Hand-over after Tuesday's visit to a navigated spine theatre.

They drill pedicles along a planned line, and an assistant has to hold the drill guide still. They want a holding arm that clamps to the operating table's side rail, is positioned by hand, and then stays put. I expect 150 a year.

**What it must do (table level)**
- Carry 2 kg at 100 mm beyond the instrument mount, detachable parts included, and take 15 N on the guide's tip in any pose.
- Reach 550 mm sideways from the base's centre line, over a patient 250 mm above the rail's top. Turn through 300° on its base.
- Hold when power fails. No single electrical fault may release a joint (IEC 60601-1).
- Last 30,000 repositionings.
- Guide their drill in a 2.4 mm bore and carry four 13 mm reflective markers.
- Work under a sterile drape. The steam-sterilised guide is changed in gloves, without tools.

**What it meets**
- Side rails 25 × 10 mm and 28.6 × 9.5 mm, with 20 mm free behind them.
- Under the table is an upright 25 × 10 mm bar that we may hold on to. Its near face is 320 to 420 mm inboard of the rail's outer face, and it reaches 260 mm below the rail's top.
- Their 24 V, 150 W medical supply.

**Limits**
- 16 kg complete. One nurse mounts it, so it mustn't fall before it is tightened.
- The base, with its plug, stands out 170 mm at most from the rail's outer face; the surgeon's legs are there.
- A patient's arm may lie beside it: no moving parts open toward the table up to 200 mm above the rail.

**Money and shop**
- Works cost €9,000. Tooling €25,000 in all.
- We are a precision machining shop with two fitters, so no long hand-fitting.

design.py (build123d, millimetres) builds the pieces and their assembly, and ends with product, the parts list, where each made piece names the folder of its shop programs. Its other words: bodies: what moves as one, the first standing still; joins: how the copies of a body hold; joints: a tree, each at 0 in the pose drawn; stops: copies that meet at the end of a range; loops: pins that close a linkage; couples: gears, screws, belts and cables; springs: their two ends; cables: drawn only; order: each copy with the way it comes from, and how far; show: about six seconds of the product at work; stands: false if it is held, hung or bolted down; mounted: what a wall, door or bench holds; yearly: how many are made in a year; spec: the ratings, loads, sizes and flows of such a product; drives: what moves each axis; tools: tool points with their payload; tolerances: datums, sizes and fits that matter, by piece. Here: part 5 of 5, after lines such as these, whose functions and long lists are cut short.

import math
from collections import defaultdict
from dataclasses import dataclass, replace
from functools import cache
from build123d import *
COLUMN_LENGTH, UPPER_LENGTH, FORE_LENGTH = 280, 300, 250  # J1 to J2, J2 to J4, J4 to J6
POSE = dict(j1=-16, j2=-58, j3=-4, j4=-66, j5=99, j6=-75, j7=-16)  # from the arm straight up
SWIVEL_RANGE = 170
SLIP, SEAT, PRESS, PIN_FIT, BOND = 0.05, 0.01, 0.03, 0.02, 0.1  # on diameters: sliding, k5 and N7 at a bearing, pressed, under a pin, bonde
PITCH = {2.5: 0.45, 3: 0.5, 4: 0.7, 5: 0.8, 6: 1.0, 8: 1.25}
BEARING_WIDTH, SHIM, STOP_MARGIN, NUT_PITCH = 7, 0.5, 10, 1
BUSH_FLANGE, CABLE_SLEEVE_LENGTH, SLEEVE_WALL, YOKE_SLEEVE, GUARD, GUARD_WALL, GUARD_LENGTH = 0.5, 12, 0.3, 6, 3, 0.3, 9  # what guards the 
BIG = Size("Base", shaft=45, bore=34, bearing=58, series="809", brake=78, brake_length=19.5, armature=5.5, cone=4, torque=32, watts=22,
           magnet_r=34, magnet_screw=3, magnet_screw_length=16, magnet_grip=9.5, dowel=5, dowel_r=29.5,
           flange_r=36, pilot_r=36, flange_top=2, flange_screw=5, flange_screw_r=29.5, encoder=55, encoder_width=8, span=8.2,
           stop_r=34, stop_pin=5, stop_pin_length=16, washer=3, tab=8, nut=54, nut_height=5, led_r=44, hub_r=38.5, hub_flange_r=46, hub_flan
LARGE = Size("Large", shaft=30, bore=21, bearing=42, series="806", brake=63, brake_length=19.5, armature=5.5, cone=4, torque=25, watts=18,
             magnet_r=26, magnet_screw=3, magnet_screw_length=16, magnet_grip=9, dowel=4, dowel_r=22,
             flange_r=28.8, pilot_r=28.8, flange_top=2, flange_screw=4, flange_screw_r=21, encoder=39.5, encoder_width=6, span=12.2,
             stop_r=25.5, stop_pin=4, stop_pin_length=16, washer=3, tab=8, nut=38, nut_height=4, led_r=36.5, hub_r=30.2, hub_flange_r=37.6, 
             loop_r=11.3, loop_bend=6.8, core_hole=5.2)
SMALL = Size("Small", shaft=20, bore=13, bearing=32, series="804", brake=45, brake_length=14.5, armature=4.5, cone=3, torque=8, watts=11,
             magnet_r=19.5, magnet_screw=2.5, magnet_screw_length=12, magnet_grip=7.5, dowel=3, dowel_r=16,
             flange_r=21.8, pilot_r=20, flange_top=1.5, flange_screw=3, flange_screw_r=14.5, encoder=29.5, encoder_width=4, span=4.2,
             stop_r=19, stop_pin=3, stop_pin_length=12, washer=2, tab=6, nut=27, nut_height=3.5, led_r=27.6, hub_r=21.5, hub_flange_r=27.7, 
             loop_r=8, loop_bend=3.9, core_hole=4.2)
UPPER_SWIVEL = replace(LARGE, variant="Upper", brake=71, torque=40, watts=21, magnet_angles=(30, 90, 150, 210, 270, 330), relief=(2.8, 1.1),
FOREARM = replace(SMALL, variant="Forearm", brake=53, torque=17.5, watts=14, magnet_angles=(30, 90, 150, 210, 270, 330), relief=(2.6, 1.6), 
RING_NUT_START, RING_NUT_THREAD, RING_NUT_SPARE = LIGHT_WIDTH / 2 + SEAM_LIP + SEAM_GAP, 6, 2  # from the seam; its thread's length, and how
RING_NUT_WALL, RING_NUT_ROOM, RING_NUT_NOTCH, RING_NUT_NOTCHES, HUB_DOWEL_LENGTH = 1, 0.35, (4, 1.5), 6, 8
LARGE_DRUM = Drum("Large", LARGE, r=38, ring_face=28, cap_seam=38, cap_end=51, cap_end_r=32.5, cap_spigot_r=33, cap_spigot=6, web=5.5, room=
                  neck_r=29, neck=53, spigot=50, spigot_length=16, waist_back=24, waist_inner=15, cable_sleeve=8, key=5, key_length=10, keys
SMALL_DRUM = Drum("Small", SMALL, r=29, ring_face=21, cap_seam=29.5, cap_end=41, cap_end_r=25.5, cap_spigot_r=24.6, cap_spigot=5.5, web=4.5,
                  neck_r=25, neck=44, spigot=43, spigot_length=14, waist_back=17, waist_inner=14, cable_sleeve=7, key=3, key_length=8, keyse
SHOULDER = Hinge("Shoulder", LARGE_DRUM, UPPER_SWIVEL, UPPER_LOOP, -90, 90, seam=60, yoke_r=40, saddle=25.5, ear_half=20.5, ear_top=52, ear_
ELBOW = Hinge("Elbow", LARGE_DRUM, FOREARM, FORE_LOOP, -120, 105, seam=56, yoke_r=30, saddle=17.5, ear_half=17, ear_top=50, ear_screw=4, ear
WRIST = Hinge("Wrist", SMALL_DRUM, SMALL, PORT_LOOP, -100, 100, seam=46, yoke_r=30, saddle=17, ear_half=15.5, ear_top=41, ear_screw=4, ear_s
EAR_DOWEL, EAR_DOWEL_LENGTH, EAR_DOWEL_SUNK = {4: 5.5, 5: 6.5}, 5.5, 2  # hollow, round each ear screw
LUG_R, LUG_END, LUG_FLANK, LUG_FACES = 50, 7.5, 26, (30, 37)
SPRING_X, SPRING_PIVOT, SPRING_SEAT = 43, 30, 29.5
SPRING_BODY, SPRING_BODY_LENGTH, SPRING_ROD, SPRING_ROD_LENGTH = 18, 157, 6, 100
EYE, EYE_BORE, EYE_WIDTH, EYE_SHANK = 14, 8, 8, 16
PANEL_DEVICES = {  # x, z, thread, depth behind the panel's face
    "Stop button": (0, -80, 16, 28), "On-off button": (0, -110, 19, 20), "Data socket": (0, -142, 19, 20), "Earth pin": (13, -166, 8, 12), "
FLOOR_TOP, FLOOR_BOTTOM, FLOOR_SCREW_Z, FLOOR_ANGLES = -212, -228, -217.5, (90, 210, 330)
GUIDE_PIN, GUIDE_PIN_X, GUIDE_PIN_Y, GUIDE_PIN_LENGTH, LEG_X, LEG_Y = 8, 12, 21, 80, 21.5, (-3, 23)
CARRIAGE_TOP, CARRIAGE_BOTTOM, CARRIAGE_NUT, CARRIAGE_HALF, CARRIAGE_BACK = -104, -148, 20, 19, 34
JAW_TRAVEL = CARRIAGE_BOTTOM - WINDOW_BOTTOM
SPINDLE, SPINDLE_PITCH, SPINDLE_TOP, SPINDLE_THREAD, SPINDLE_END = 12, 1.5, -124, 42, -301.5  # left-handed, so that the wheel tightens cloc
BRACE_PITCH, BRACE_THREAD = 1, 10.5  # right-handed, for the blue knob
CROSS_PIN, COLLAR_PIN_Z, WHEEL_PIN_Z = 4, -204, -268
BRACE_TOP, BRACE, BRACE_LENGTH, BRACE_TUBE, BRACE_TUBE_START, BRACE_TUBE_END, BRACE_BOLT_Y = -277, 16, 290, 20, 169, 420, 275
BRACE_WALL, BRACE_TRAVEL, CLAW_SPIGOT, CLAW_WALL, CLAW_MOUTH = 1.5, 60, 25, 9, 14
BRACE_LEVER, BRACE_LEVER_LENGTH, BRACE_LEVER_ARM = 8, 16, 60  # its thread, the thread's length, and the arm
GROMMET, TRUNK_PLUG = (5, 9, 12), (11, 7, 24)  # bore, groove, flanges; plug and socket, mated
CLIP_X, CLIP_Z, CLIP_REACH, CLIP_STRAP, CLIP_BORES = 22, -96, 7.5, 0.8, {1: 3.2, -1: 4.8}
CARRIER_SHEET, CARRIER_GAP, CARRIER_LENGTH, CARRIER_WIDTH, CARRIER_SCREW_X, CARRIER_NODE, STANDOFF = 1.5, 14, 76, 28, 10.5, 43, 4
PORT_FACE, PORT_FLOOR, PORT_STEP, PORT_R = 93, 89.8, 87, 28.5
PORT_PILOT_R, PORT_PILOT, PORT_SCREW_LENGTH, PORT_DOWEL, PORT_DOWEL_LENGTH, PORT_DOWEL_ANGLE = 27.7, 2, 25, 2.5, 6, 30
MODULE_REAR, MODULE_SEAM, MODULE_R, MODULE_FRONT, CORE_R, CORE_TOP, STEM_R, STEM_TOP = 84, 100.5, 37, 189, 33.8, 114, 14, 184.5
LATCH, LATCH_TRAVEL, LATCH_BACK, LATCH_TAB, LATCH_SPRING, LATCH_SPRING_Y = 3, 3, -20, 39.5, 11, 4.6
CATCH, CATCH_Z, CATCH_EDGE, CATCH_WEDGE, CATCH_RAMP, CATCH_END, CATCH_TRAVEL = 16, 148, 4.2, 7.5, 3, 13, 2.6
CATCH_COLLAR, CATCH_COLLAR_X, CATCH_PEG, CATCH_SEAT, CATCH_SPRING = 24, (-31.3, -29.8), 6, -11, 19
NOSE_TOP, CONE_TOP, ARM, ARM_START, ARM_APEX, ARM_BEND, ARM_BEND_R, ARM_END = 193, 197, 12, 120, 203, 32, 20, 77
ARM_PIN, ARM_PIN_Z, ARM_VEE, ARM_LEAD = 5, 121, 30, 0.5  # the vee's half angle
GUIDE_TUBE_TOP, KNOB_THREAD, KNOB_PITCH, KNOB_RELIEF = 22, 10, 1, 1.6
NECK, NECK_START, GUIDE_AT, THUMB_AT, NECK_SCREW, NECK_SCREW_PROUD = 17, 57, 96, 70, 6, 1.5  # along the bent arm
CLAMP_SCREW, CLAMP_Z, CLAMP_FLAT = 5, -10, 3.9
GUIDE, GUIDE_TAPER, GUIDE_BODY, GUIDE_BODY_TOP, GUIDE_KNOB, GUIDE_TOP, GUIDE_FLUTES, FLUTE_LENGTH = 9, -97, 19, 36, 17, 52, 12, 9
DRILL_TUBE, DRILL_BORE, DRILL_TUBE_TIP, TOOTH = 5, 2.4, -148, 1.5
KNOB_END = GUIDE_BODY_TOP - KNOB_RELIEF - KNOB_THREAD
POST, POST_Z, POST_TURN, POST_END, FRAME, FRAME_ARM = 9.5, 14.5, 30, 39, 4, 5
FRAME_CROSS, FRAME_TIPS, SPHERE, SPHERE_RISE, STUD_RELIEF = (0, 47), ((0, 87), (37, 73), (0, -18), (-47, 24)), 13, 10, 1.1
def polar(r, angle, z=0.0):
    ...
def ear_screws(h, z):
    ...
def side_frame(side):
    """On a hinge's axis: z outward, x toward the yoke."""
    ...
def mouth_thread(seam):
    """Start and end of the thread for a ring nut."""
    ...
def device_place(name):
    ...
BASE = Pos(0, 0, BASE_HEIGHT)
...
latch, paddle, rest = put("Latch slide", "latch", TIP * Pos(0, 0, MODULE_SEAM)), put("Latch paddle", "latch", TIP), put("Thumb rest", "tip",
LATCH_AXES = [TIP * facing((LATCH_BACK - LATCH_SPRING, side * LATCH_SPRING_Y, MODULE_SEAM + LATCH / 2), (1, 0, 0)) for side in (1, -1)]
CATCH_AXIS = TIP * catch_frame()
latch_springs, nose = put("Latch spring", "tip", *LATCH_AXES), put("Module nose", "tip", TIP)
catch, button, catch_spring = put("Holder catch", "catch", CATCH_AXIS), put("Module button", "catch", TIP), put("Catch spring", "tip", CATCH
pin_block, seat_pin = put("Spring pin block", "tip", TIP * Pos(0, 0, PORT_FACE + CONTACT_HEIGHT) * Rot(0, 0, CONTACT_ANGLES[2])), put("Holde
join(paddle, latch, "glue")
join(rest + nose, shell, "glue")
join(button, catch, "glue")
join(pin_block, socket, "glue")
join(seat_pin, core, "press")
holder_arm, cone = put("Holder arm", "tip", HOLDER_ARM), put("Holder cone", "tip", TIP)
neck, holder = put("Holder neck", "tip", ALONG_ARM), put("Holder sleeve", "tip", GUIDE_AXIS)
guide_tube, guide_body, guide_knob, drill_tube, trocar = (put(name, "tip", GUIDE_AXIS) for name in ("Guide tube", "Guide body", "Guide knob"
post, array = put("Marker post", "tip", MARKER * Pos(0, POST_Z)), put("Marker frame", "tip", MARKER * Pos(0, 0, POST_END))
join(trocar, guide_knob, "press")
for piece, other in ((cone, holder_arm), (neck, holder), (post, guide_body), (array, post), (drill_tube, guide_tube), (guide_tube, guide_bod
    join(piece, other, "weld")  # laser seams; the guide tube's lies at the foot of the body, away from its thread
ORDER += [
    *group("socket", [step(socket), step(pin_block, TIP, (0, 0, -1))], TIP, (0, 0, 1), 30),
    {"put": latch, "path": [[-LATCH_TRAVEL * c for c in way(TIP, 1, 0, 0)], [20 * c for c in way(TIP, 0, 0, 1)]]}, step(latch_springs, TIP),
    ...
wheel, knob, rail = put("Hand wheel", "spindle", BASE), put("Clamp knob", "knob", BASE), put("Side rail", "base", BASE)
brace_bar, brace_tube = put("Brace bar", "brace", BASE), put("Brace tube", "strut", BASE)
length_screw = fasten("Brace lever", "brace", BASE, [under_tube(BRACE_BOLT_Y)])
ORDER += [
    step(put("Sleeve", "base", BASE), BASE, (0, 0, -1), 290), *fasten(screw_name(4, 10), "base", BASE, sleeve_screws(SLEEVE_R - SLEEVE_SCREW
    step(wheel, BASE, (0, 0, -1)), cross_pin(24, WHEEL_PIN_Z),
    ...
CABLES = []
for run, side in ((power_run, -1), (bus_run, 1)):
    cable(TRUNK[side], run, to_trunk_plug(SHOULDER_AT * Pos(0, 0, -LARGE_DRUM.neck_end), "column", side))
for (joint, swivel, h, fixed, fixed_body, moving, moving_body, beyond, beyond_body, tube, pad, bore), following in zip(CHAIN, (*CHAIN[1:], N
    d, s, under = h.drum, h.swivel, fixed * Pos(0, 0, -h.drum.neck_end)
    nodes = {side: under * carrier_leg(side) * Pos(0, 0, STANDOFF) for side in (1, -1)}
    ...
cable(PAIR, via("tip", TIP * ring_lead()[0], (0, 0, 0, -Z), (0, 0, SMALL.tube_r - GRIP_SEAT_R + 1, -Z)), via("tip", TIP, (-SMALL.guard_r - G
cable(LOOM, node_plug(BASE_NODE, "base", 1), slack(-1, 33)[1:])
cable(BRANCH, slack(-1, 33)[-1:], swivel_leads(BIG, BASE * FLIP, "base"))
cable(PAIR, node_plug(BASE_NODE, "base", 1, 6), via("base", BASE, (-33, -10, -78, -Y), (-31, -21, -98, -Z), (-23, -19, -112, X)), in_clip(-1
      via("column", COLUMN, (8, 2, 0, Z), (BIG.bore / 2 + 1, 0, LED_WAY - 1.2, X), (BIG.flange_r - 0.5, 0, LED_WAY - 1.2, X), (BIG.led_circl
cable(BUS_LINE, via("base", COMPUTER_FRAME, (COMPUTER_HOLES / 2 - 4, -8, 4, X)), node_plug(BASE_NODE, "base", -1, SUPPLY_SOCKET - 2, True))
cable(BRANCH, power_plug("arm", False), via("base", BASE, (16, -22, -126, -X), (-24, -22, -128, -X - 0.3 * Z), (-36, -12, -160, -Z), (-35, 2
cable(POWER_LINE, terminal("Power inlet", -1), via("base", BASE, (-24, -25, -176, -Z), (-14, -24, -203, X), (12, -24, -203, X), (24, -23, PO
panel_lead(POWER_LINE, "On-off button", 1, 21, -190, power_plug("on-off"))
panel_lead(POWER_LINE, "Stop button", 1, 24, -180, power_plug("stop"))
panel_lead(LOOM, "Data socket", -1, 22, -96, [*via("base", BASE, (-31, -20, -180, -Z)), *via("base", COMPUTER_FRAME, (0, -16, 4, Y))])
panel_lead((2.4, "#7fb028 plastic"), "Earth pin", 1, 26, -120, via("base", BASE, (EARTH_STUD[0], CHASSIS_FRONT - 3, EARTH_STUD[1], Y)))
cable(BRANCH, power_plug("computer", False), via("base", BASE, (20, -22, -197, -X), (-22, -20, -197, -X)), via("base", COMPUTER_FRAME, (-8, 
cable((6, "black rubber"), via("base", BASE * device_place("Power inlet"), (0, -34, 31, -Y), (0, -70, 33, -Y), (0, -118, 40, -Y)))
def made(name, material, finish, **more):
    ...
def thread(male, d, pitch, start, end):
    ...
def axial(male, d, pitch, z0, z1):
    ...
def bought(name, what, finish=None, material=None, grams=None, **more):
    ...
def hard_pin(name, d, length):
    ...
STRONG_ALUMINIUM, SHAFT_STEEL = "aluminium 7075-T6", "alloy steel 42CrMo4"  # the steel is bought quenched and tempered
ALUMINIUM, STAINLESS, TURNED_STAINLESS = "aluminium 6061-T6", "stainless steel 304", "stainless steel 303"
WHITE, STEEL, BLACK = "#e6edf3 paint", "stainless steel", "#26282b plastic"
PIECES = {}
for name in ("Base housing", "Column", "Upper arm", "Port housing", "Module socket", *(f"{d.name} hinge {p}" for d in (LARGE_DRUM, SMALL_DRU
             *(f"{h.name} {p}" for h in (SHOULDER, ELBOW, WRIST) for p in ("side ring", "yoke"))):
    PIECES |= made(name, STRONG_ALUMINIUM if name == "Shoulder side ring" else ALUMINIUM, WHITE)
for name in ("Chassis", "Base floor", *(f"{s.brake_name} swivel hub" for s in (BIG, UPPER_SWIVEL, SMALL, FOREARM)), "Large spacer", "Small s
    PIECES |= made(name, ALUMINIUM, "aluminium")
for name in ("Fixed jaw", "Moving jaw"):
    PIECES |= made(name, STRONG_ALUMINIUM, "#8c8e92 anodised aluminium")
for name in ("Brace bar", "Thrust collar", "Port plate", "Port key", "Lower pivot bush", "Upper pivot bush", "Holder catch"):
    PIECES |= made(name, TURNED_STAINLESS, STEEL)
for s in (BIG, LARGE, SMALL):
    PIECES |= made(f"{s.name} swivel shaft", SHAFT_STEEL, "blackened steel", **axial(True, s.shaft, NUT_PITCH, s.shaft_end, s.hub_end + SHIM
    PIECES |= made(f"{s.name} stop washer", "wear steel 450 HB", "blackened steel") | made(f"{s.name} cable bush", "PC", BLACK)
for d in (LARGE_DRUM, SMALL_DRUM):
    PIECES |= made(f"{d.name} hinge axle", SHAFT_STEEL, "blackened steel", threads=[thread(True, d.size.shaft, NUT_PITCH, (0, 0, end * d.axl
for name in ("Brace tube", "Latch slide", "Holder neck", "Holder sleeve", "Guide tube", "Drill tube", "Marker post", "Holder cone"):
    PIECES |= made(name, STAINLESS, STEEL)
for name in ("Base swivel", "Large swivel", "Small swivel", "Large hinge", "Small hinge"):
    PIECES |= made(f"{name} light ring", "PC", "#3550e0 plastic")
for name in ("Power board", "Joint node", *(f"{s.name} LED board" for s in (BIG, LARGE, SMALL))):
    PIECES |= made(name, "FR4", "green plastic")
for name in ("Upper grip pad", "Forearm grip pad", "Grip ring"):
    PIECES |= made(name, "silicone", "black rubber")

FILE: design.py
for piece in (
    made("Collar", ALUMINIUM, "#303234 paint"), made("Hand wheel", ALUMINIUM, "#303234 paint"), made("Panel", "PC", BLACK), made("Module nose", "PC", BLACK),
    made("Module shell", "PC", WHITE), made("Sleeve", "PC", WHITE), made("Shield", "PC-ABS", "#e6edf3 plastic"), made("Latch paddle", "ASA", WHITE),
    made("Node carrier", "aluminium 5052-H32", "aluminium"), made("Spindle bush", "phosphor bronze", "bronze"),
    made("Latch spring", STAINLESS, STEEL), made("Catch spring", STAINLESS, STEEL), made("Thumb rest", "ASA", WHITE), made("Module button", "ASA", "#26282b paint"),
    made("Lead guard", "brass C260", "brass"), made("Trocar", "stainless steel 420", STEEL),
    made("Clamp knob", "acetal (POM)", "#3fa9f5 plastic", **axial(False, SPINDLE, BRACE_PITCH, BRACE_TOP - BRACE, SPINDLE_END - 1)),
    made("Spindle", SHAFT_STEEL, "nickel", threads=[thread(True, SPINDLE, SPINDLE_PITCH, (0, 0, SPINDLE_TOP), (0, 0, SPINDLE_TOP - SPINDLE_THREAD)),
                                                    thread(True, SPINDLE, BRACE_PITCH, (0, 0, SPINDLE_END), (0, 0, SPINDLE_END + BRACE_THREAD))]),
    made("Carriage", "phosphor bronze", "bronze", **axial(False, SPINDLE, SPINDLE_PITCH, CARRIAGE_BOTTOM + CARRIAGE_NUT, CARRIAGE_BOTTOM)),
    made("Forearm", ALUMINIUM, WHITE, **axial(False, FOREARM.ring_nut, NUT_PITCH, *mouth_thread(ELBOW.seam))),
    made("Forearm ring nut", ALUMINIUM, "aluminium", **axial(True, FOREARM.ring_nut, NUT_PITCH, RING_NUT_START + RING_NUT_THREAD, RING_NUT_START + RING_NUT_NOTCH[1])),
    bought("Forearm hub dowel", f"ISO2338 {FOREARM.dowel}x{HUB_DOWEL_LENGTH}"), made("Large cable reel", "PC", BLACK), made("Small cable reel", "PC", BLACK),
    made("Module core", ALUMINIUM, "aluminium"),
    made("Holder arm", STAINLESS, STEEL),
    made("Guide body", STAINLESS, STEEL, **axial(False, KNOB_THREAD, KNOB_PITCH, GUIDE_BODY_TOP, GUIDE_TUBE_TOP + 0.5)),
    made("Guide knob", STAINLESS, STEEL, **axial(True, KNOB_THREAD, KNOB_PITCH, KNOB_END, GUIDE_BODY_TOP - KNOB_RELIEF)),
    made("Marker frame", "stainless spring steel 301", STEEL, threads=[thread(False, 3, PITCH[3], (*tip, FRAME), (*tip, 0)) for tip in FRAME_TIPS]),
    made("Marker stud", TURNED_STAINLESS, STEEL, threads=[thread(True, 3, PITCH[3], (0, 0, -FRAME), (0, 0, -STUD_RELIEF)), thread(True, 3, PITCH[3], (0, 0, SPHERE_RISE), (0, 0, SPHERE_RISE - 6 + STUD_RELIEF))]),
    bought("Marker sphere", "reflective marker sphere 13 mm", "#b4b6b8 plastic", "ABS", 1, **axial(False, 3, PITCH[3], -6, 1)),
    bought("Neck screw", f"ISO10642 M{NECK_SCREW}x12", "blackened steel", "stainless steel 316"),
    bought("Guide clamp screw", "knurled thumb screw M5x10, head 16 x 10", STEEL, STAINLESS, 16, **axial(True, CLAMP_SCREW, PITCH[CLAMP_SCREW], 0, -10)),
    bought("Brace hand screw", "knurled knob screw M5x12, head 24 x 10", BLACK, STAINLESS, 9, **axial(True, 5, PITCH[5], 0, -12)),
    bought("Brace lever", f"flat clamping lever M{BRACE_LEVER}x{BRACE_LEVER_LENGTH}, arm {BRACE_LEVER_ARM}", STEEL, STAINLESS, 60, **axial(True, BRACE_LEVER, PITCH[BRACE_LEVER], 0, -BRACE_LEVER_LENGTH)),
    bought("Trunk plug", "keyed wire-to-wire plug and socket, 4 poles, 8 A", BLACK, "PA6", 3),
    bought("Port dowel", f"ISO2338 {PORT_DOWEL:g}x{PORT_DOWEL_LENGTH}", STEEL), bought("Holder pin", f"ISO2338 {ARM_PIN}x{2 * ARM}", STEEL),
    bought("Gas spring body", "gas traction spring 6/18, 180 N, 70 stroke", WHITE, "mild steel S235", 105, **axial(True, 6, PITCH[6], EYE_SHANK - 6, EYE_SHANK)),
    bought("Gas spring rod", "gas traction spring 6/18, 180 N, 70 stroke", "#77797c paint", "hardened shaft steel", 24, **axial(True, 6, PITCH[6], EYE_SHANK - 6, EYE_SHANK)),
    bought("Gas spring eye", "gas spring eye M6, bore 8", STEEL, STAINLESS, 11, **axial(False, 6, PITCH[6], EYE_SHANK, EYE_SHANK - 7)),
    bought("Lower pivot screw", "ISO7380 M5x25", STEEL), bought("Upper pivot screw", "ISO7380 M5x16", STEEL), bought("Earth screw", "ISO4762 M3x5"),
    bought("Set screw M3x3", "ISO4026 M3x3", STEEL), bought("Standoff", f"STANDOFF M2.5x{STANDOFF}"),
    hard_pin("Guide pin", GUIDE_PIN, GUIDE_PIN_LENGTH), hard_pin("Cross pin 4x20", CROSS_PIN, 20), bought("Cross pin 4x24", "ISO2338 4x24"),
    bought("Side rail", "operating table side rail 25 x 10", "#8c8e92 paint", STAINLESS, 880, prop=True),
    bought("Computer", "embedded computer module with CAN and Ethernet, 5 V 4 W", "green plastic", "FR4", 22),
    bought("Stop mushroom", "emergency stop button 16 mm, 2 NC contacts 24 V 6 A", "#9c1420 plastic", "PA6", 8),
    bought("Power plug", "push-pull connector, socket and angled plug, 2 poles 24 V 8 A", STEEL, "brass C360", 45),
    bought("Upper grip sensor", "force-sensing resistor foil 105 x 22", BLACK, "PET", 1), bought("Forearm grip sensor", "force-sensing resistor foil 82 x 18", BLACK, "PET", 1),
    bought("Ring grip sensor", "force-sensing resistor foil 91 x 18", BLACK, "PET", 1),
    bought("Contact block", "contact block, 9 gilded pads", "#d8b888 plastic", "PPS-GF40", 1), bought("Spring pin block", "spring pin block, 9 gilded pins, with coding resistor", "#d8b888 plastic", "PPS-GF40", 1),
):
    PIECES |= piece
for device, what, finish, grams in (("Stop button", "emergency stop button 16 mm, 2 NC contacts 24 V 6 A", "#c8b428 plastic", 18), ("On-off button", "latching push button 19 mm, 24 V 8 A", STEEL, 20),
                                    ("Data socket", "sealed Ethernet socket 19 mm", STEEL, 20), ("Earth pin", "equipotential bonding pin DIN 42801", STEEL, 10), ("Power inlet", "push-pull connector, socket and angled plug, 2 poles 24 V 8 A", STEEL, 12)):
    m = PANEL_DEVICES[device][2]
    PIECES |= bought(device, what, finish, "PA6" if device == "Stop button" else "brass C360", grams, **axial(True, m, 1, 0, -10))
    PIECES |= bought(f"Panel nut M{m}", f"panel nut M{m}x1", STEEL, "brass C360", m / 6, **axial(False, m, 1, 0, 2.5))
for s, magnet, armature in ((BIG, 320, 180), (LARGE, 215, 115), (SMALL, 80, 42), (UPPER_SWIVEL, 300, 160), (FOREARM, 128, 68)):  # grams, estimated
    brake = f"permanent-magnet cone brake {s.brake} mm, {s.torque} N m, 24 V {s.watts} W"
    tapped = [thread(False, s.magnet_screw, PITCH[s.magnet_screw], polar(s.magnet_r, a, s.brake_length), polar(s.magnet_r, a, s.brake_length - s.magnet_screw_length + s.magnet_grip - 1.5)) for a in s.magnet_angles]
    PIECES |= bought(f"{s.brake_name} brake magnet", brake, "blackened steel", "mild steel S235", magnet, threads=tapped) | bought(f"{s.brake_name} brake armature", brake, "steel", "mild steel S235", armature)
for s, bearing, encoder in ((BIG, 40, 16), (LARGE, 26, 8), (SMALL, 18, 4)):  # grams, estimated
    reader = f"absolute hollow-shaft ring encoder {s.shaft} x {s.encoder}, 3.3 V"
    PIECES |= bought(f"{s.name} encoder rotor", reader, "steel", "stainless steel 430", encoder) | bought(f"{s.name} encoder stator", reader, "green plastic", "PBT-GF30", encoder / 2)
    PIECES |= bought(f"{s.name} locknut", f"slim precision locknut M{s.shaft}x1 with locking insert", "steel", "steel C45", round(6e-3 * (s.nut ** 2 - s.shaft ** 2) * s.nut_height), **axial(False, s.shaft, NUT_PITCH, 0, s.nut_height))
    PIECES |= bought(f"{s.name} shim", f"shim ring {s.shaft} x {s.sleeve} x {SHIM}", "steel", "spring steel")
    PIECES |= hard_pin(f"{s.name} stop pin", s.stop_pin, s.stop_pin_length) | bought(f"{s.name} swivel dowel", f"ISO2338 {s.dowel}x{SWIVEL_DOWEL[s]}")
    kinds = {"swivel": f"angular contact ball bearing 71{s.series} 2RS"}
    if s is not BIG:
        kinds["hinge"] = f"deep groove ball bearing 6{s.series} 2RS"
        PIECES |= bought(f"{s.name} hinge dowel", f"ISO2338 {s.dowel}x{HINGE_DOWEL[s]}")
    for kind, what in kinds.items():
        for part, share in (("inner", 0.35), ("outer", 0.65)):
            PIECES |= bought(f"{s.name} {kind} bearing {part} ring", f"{what}, {s.shaft} x {s.bearing} x {BEARING_WIDTH}", "steel", "bearing steel 100Cr6", round(bearing * share))
for bore in (LARGE_DRUM.cable_sleeve, SMALL_DRUM.cable_sleeve, YOKE_SLEEVE):
    PIECES |= bought(f"Cable sleeve {bore}", f"silicone sleeving {bore} x {bore + 2 * SLEEVE_WALL}, cut to {CABLE_SLEEVE_LENGTH}", "black rubber", "silicone", 0.1)
for m, d in EAR_DOWEL.items():
    PIECES |= bought(f"Dowel sleeve M{m}", f"ground dowel sleeve {d} m6 x {m + 0.3} x {EAR_DOWEL_LENGTH}", STEEL, "stainless steel 420", 0.5)
PIECES |= bought("Grommet", "rubber grommet {} x {} x {}".format(*GROMMET), "black rubber", "rubber EPDM", 0.4)
for bore in CLIP_BORES.values():
    PIECES |= bought(f"Cable clip {bore}", f"nylon P-clip for cables, {bore} mm", BLACK, "PA6", 0.3)
for d in (LARGE_DRUM, SMALL_DRUM):
    PIECES |= bought(f"{d.name} cap seal", f"ORING {round(2 * d.cap_spigot_r)}x1")
    PIECES |= bought(f"{d.name} axle key", f"parallel key DIN 6885 A {d.key} x {d.key} x {d.key_length}", "steel", "steel C45")
for name in PLACES:
    if name.startswith(("Screw M", "Sunk screw M")):
        PIECES |= bought(name, f"{'ISO4762' if name.startswith('Screw') else 'ISO10642'} {name.split()[-1]}", STEEL)
    if name.startswith("Strong screw"):
        PIECES |= bought(name, f"ISO4762 {name.split()[-1]} 12.9", "blackened steel")


def arm_joint(name, on, moves, frame, low=-SWIVEL_RANGE, high=SWIVEL_RANGE, axis=(0, 0, 1)):
    return {"name": name, "type": "hinge", "on": on, "moves": moves, "at": point(frame, 0, 0, 0), "axis": way(frame, *axis), "range": [low - POSE[name], high - POSE[name]], "holds_by": HOLDS[name]}

JOINTS = [
    arm_joint("j1", "base", "column", BASE),
    arm_joint("j2", "column", "shoulder", SHOULDER_AT, SHOULDER.low, SHOULDER.high, (1, 0, 0)),
    arm_joint("j3", "shoulder", "upper arm", SHOULDER_LINK * Pos(0, 0, SHOULDER.seam)),
    arm_joint("j4", "upper arm", "elbow", ELBOW_AT, ELBOW.low, ELBOW.high, (1, 0, 0)),
    arm_joint("j5", "elbow", "forearm", ELBOW_LINK * Pos(0, 0, ELBOW.seam)),
    arm_joint("j6", "forearm", "wrist", WRIST_AT, WRIST.low, WRIST.high, (1, 0, 0)),
    arm_joint("j7", "wrist", "tip", WRIST_LINK * Pos(0, 0, WRIST.seam)),
    {"name": "clamp wheel", "type": "hinge", "on": "base", "moves": "spindle", "at": point(BASE, 0, 0, FLOOR_TOP), "axis": [0, 0, 1], "range": [-360 * JAW_TRAVEL / SPINDLE_PITCH, 0],
     "after": {"brace knob": 360}},
    {"name": "brace knob", "type": "screw", "on": "spindle", "moves": "knob", "at": point(BASE, 0, 0, BRACE_TOP - BRACE), "axis": [0, 0, -1], "pitch": BRACE_PITCH,
     "range": [0, 360 * (BRACE_TOP - BRACE - SPINDLE_END) / BRACE_PITCH], "comes_out": True},
    {"name": "brace swing", "type": "hinge", "on": "base", "moves": "brace", "at": point(BASE, 0, 0, BRACE_TOP - BRACE / 2), "axis": [0, 0, 1],
     "after": {"brace knob": 360}, "holds_by": knob + brace_bar},
    {"name": "brace length", "type": "slide", "on": "brace", "moves": "strut", "at": point(BASE, 0, BRACE_BOLT_Y, BRACE_TOP - BRACE / 2), "axis": [0, 1, 0], "range": [-BRACE_TRAVEL, BRACE_TRAVEL],
     "holds_by": length_screw[0]["put"] + brace_tube},
    {"name": "jaw", "type": "slide", "on": "base", "moves": "jaw", "at": point(BASE, 0, GUIDE_PIN_Y, CARRIAGE_TOP), "axis": [0, 0, 1], "range": [-JAW_TRAVEL, 0]},
    {"name": "stop", "type": "slide", "on": "base", "moves": "stop", "at": point(BASE * device_place("Stop button"), 0, 0, 0), "axis": [0, 1, 0], "range": [0, 4], "holds_by": ["Stop mushroom-1", "Stop button-1"]},
    {"name": "latch", "type": "slide", "on": "tip", "moves": "latch", "at": point(TIP, LATCH_BACK, 0, MODULE_SEAM + LATCH / 2), "axis": way(TIP, -1, 0, 0), "range": [0, LATCH_TRAVEL]},
    {"name": "catch", "type": "slide", "on": "tip", "moves": "catch", "at": point(CATCH_AXIS, 0, 0, 0), "axis": way(TIP, 1, 0, 0), "range": [0, CATCH_TRAVEL]}]
LOOPS = []
for side, name in ((-1, "left"), (1, "right")):
    frame, length = spring_frame(side)
    JOINTS += [{"name": f"{name} spring pivot", "type": "hinge", "on": "column", "moves": f"{name} spring", "at": point(frame, 0, 0, 0), "axis": way(frame, 1, 0, 0)},
               {"name": f"{name} spring stroke", "type": "slide", "on": f"{name} spring", "moves": f"{name} rod", "at": point(frame, 0, 0, EYE_SHANK + SPRING_BODY_LENGTH), "axis": way(frame, 0, 0, 1),
                "range": [round(COLUMN_LENGTH - SPRING_PIVOT - LUG_R - length - 5, 1), round(math.hypot(COLUMN_LENGTH - SPRING_PIVOT, LUG_R) - length + 10, 1)]}]
    LOOPS.append({"between": [f"{name} rod", "shoulder"], "at": point(frame, 0, 0, length), "axis": way(frame, 1, 0, 0)})
STOPS += [{"joint": "jaw", "at": 0, "between": moving_jaw + rail}, {"joint": "jaw", "at": -JAW_TRAVEL, "between": carriage + chassis},
          {"joint": "latch", "at": 0, "between": latch + port_key}, {"joint": "latch", "at": LATCH_TRAVEL, "between": latch + core},
          *({"joint": "catch", "at": at, "between": catch + holder_arm} for at in (0, CATCH_TRAVEL)),
          *({"joint": "brace length", "at": end * BRACE_TRAVEL, "between": brace_tube + length_screw[0]["put"]} for end in (-1, 1))]

TOLERANCES = {}
for h in (SHOULDER, ELBOW, WRIST):  # two dowel sleeves go into each ear at once
    for piece, frames, fit, z in (("side ring", [Location()], -PIN_FIT, h.drum.ring_face + 1), ("yoke", [side_frame(-1), side_frame(1)], PIN_FIT, h.drum.ring_face - 1)):
        TOLERANCES[f"{h.name} {piece}"] = {"features": [{"at": point(frame * p, 0, 0, 0), "d": EAR_DOWEL[h.ear_screw] + fit, "size": "H7", "position": 0.025} for frame in frames for p in ear_screws(h, z)]}

product = {
    "name": "Table-mounted surgical holding arm with seven braked joints",
    "yearly": 150,
    "pieces": PIECES,
    "bodies": {"base": BODIES["base"], **BODIES},
    "joins": JOINS,
    "joints": JOINTS,
    "stops": STOPS,
    "loops": LOOPS,
    "couples": [{"follows": "jaw", "drive": "clamp wheel", "ratio": SPINDLE_PITCH / 360, "left": True, "between": carriage + spindle}],
    "springs": [*({"copy": spring, "from": ["tip", point(axis, 0, 0, 0)], "to": ["latch", point(axis, 0, 0, LATCH_SPRING)]} for spring, axis in zip(latch_springs, LATCH_AXES)),
                {"copy": catch_spring[0], "from": ["catch", point(CATCH_AXIS, 0, 0, CATCH_COLLAR_X[1])], "to": ["tip", point(CATCH_AXIS, 0, 0, CATCH_SEAT)]}],
    "cables": CABLES,
    "drives": [],  # no joint has a motor: the surgeon moves the arm, and its brakes hold it
    "tools": [{"on": port_key[0], "at": point(TIP, 0, 0, PORT_FACE + 100), "payload_kg": 2}],  # an estimate; module and instrument are part of this load
    "order": ORDER,
    "tolerances": TOLERANCES,
    "show": [
        {"move": {"j2": 25, "j4": 15, "j6": 25}, "seconds": 1.3},
        {"move": {"j1": -40, "j3": 25, "j5": -45, "j7": 60}, "seconds": 1.5},
        {"move": {"j2": -5, "j4": 5, "j6": 105, "j5": -70, "j7": -20}, "seconds": 1.6},
        {"move": {"j1": 0, "j2": 0, "j3": 0, "j4": 0, "j5": 0, "j6": 0, "j7": 0}, "seconds": 1.8}],
    "stands": False,
    "mounted": rail,
    "spec": {"grams": 14600,
             "volts": 24, "watts": 150,
             # the force that the surgeon may put on the guide's tip in any pose
             "loads": [{"on": drill_tube[0], "newtons": 15, "way": way(GUIDE_AXIS, 0, 1, 0), "at": point(GUIDE_AXIS, 0, 0, DRILL_TUBE_TIP + TOOTH)}]},
}
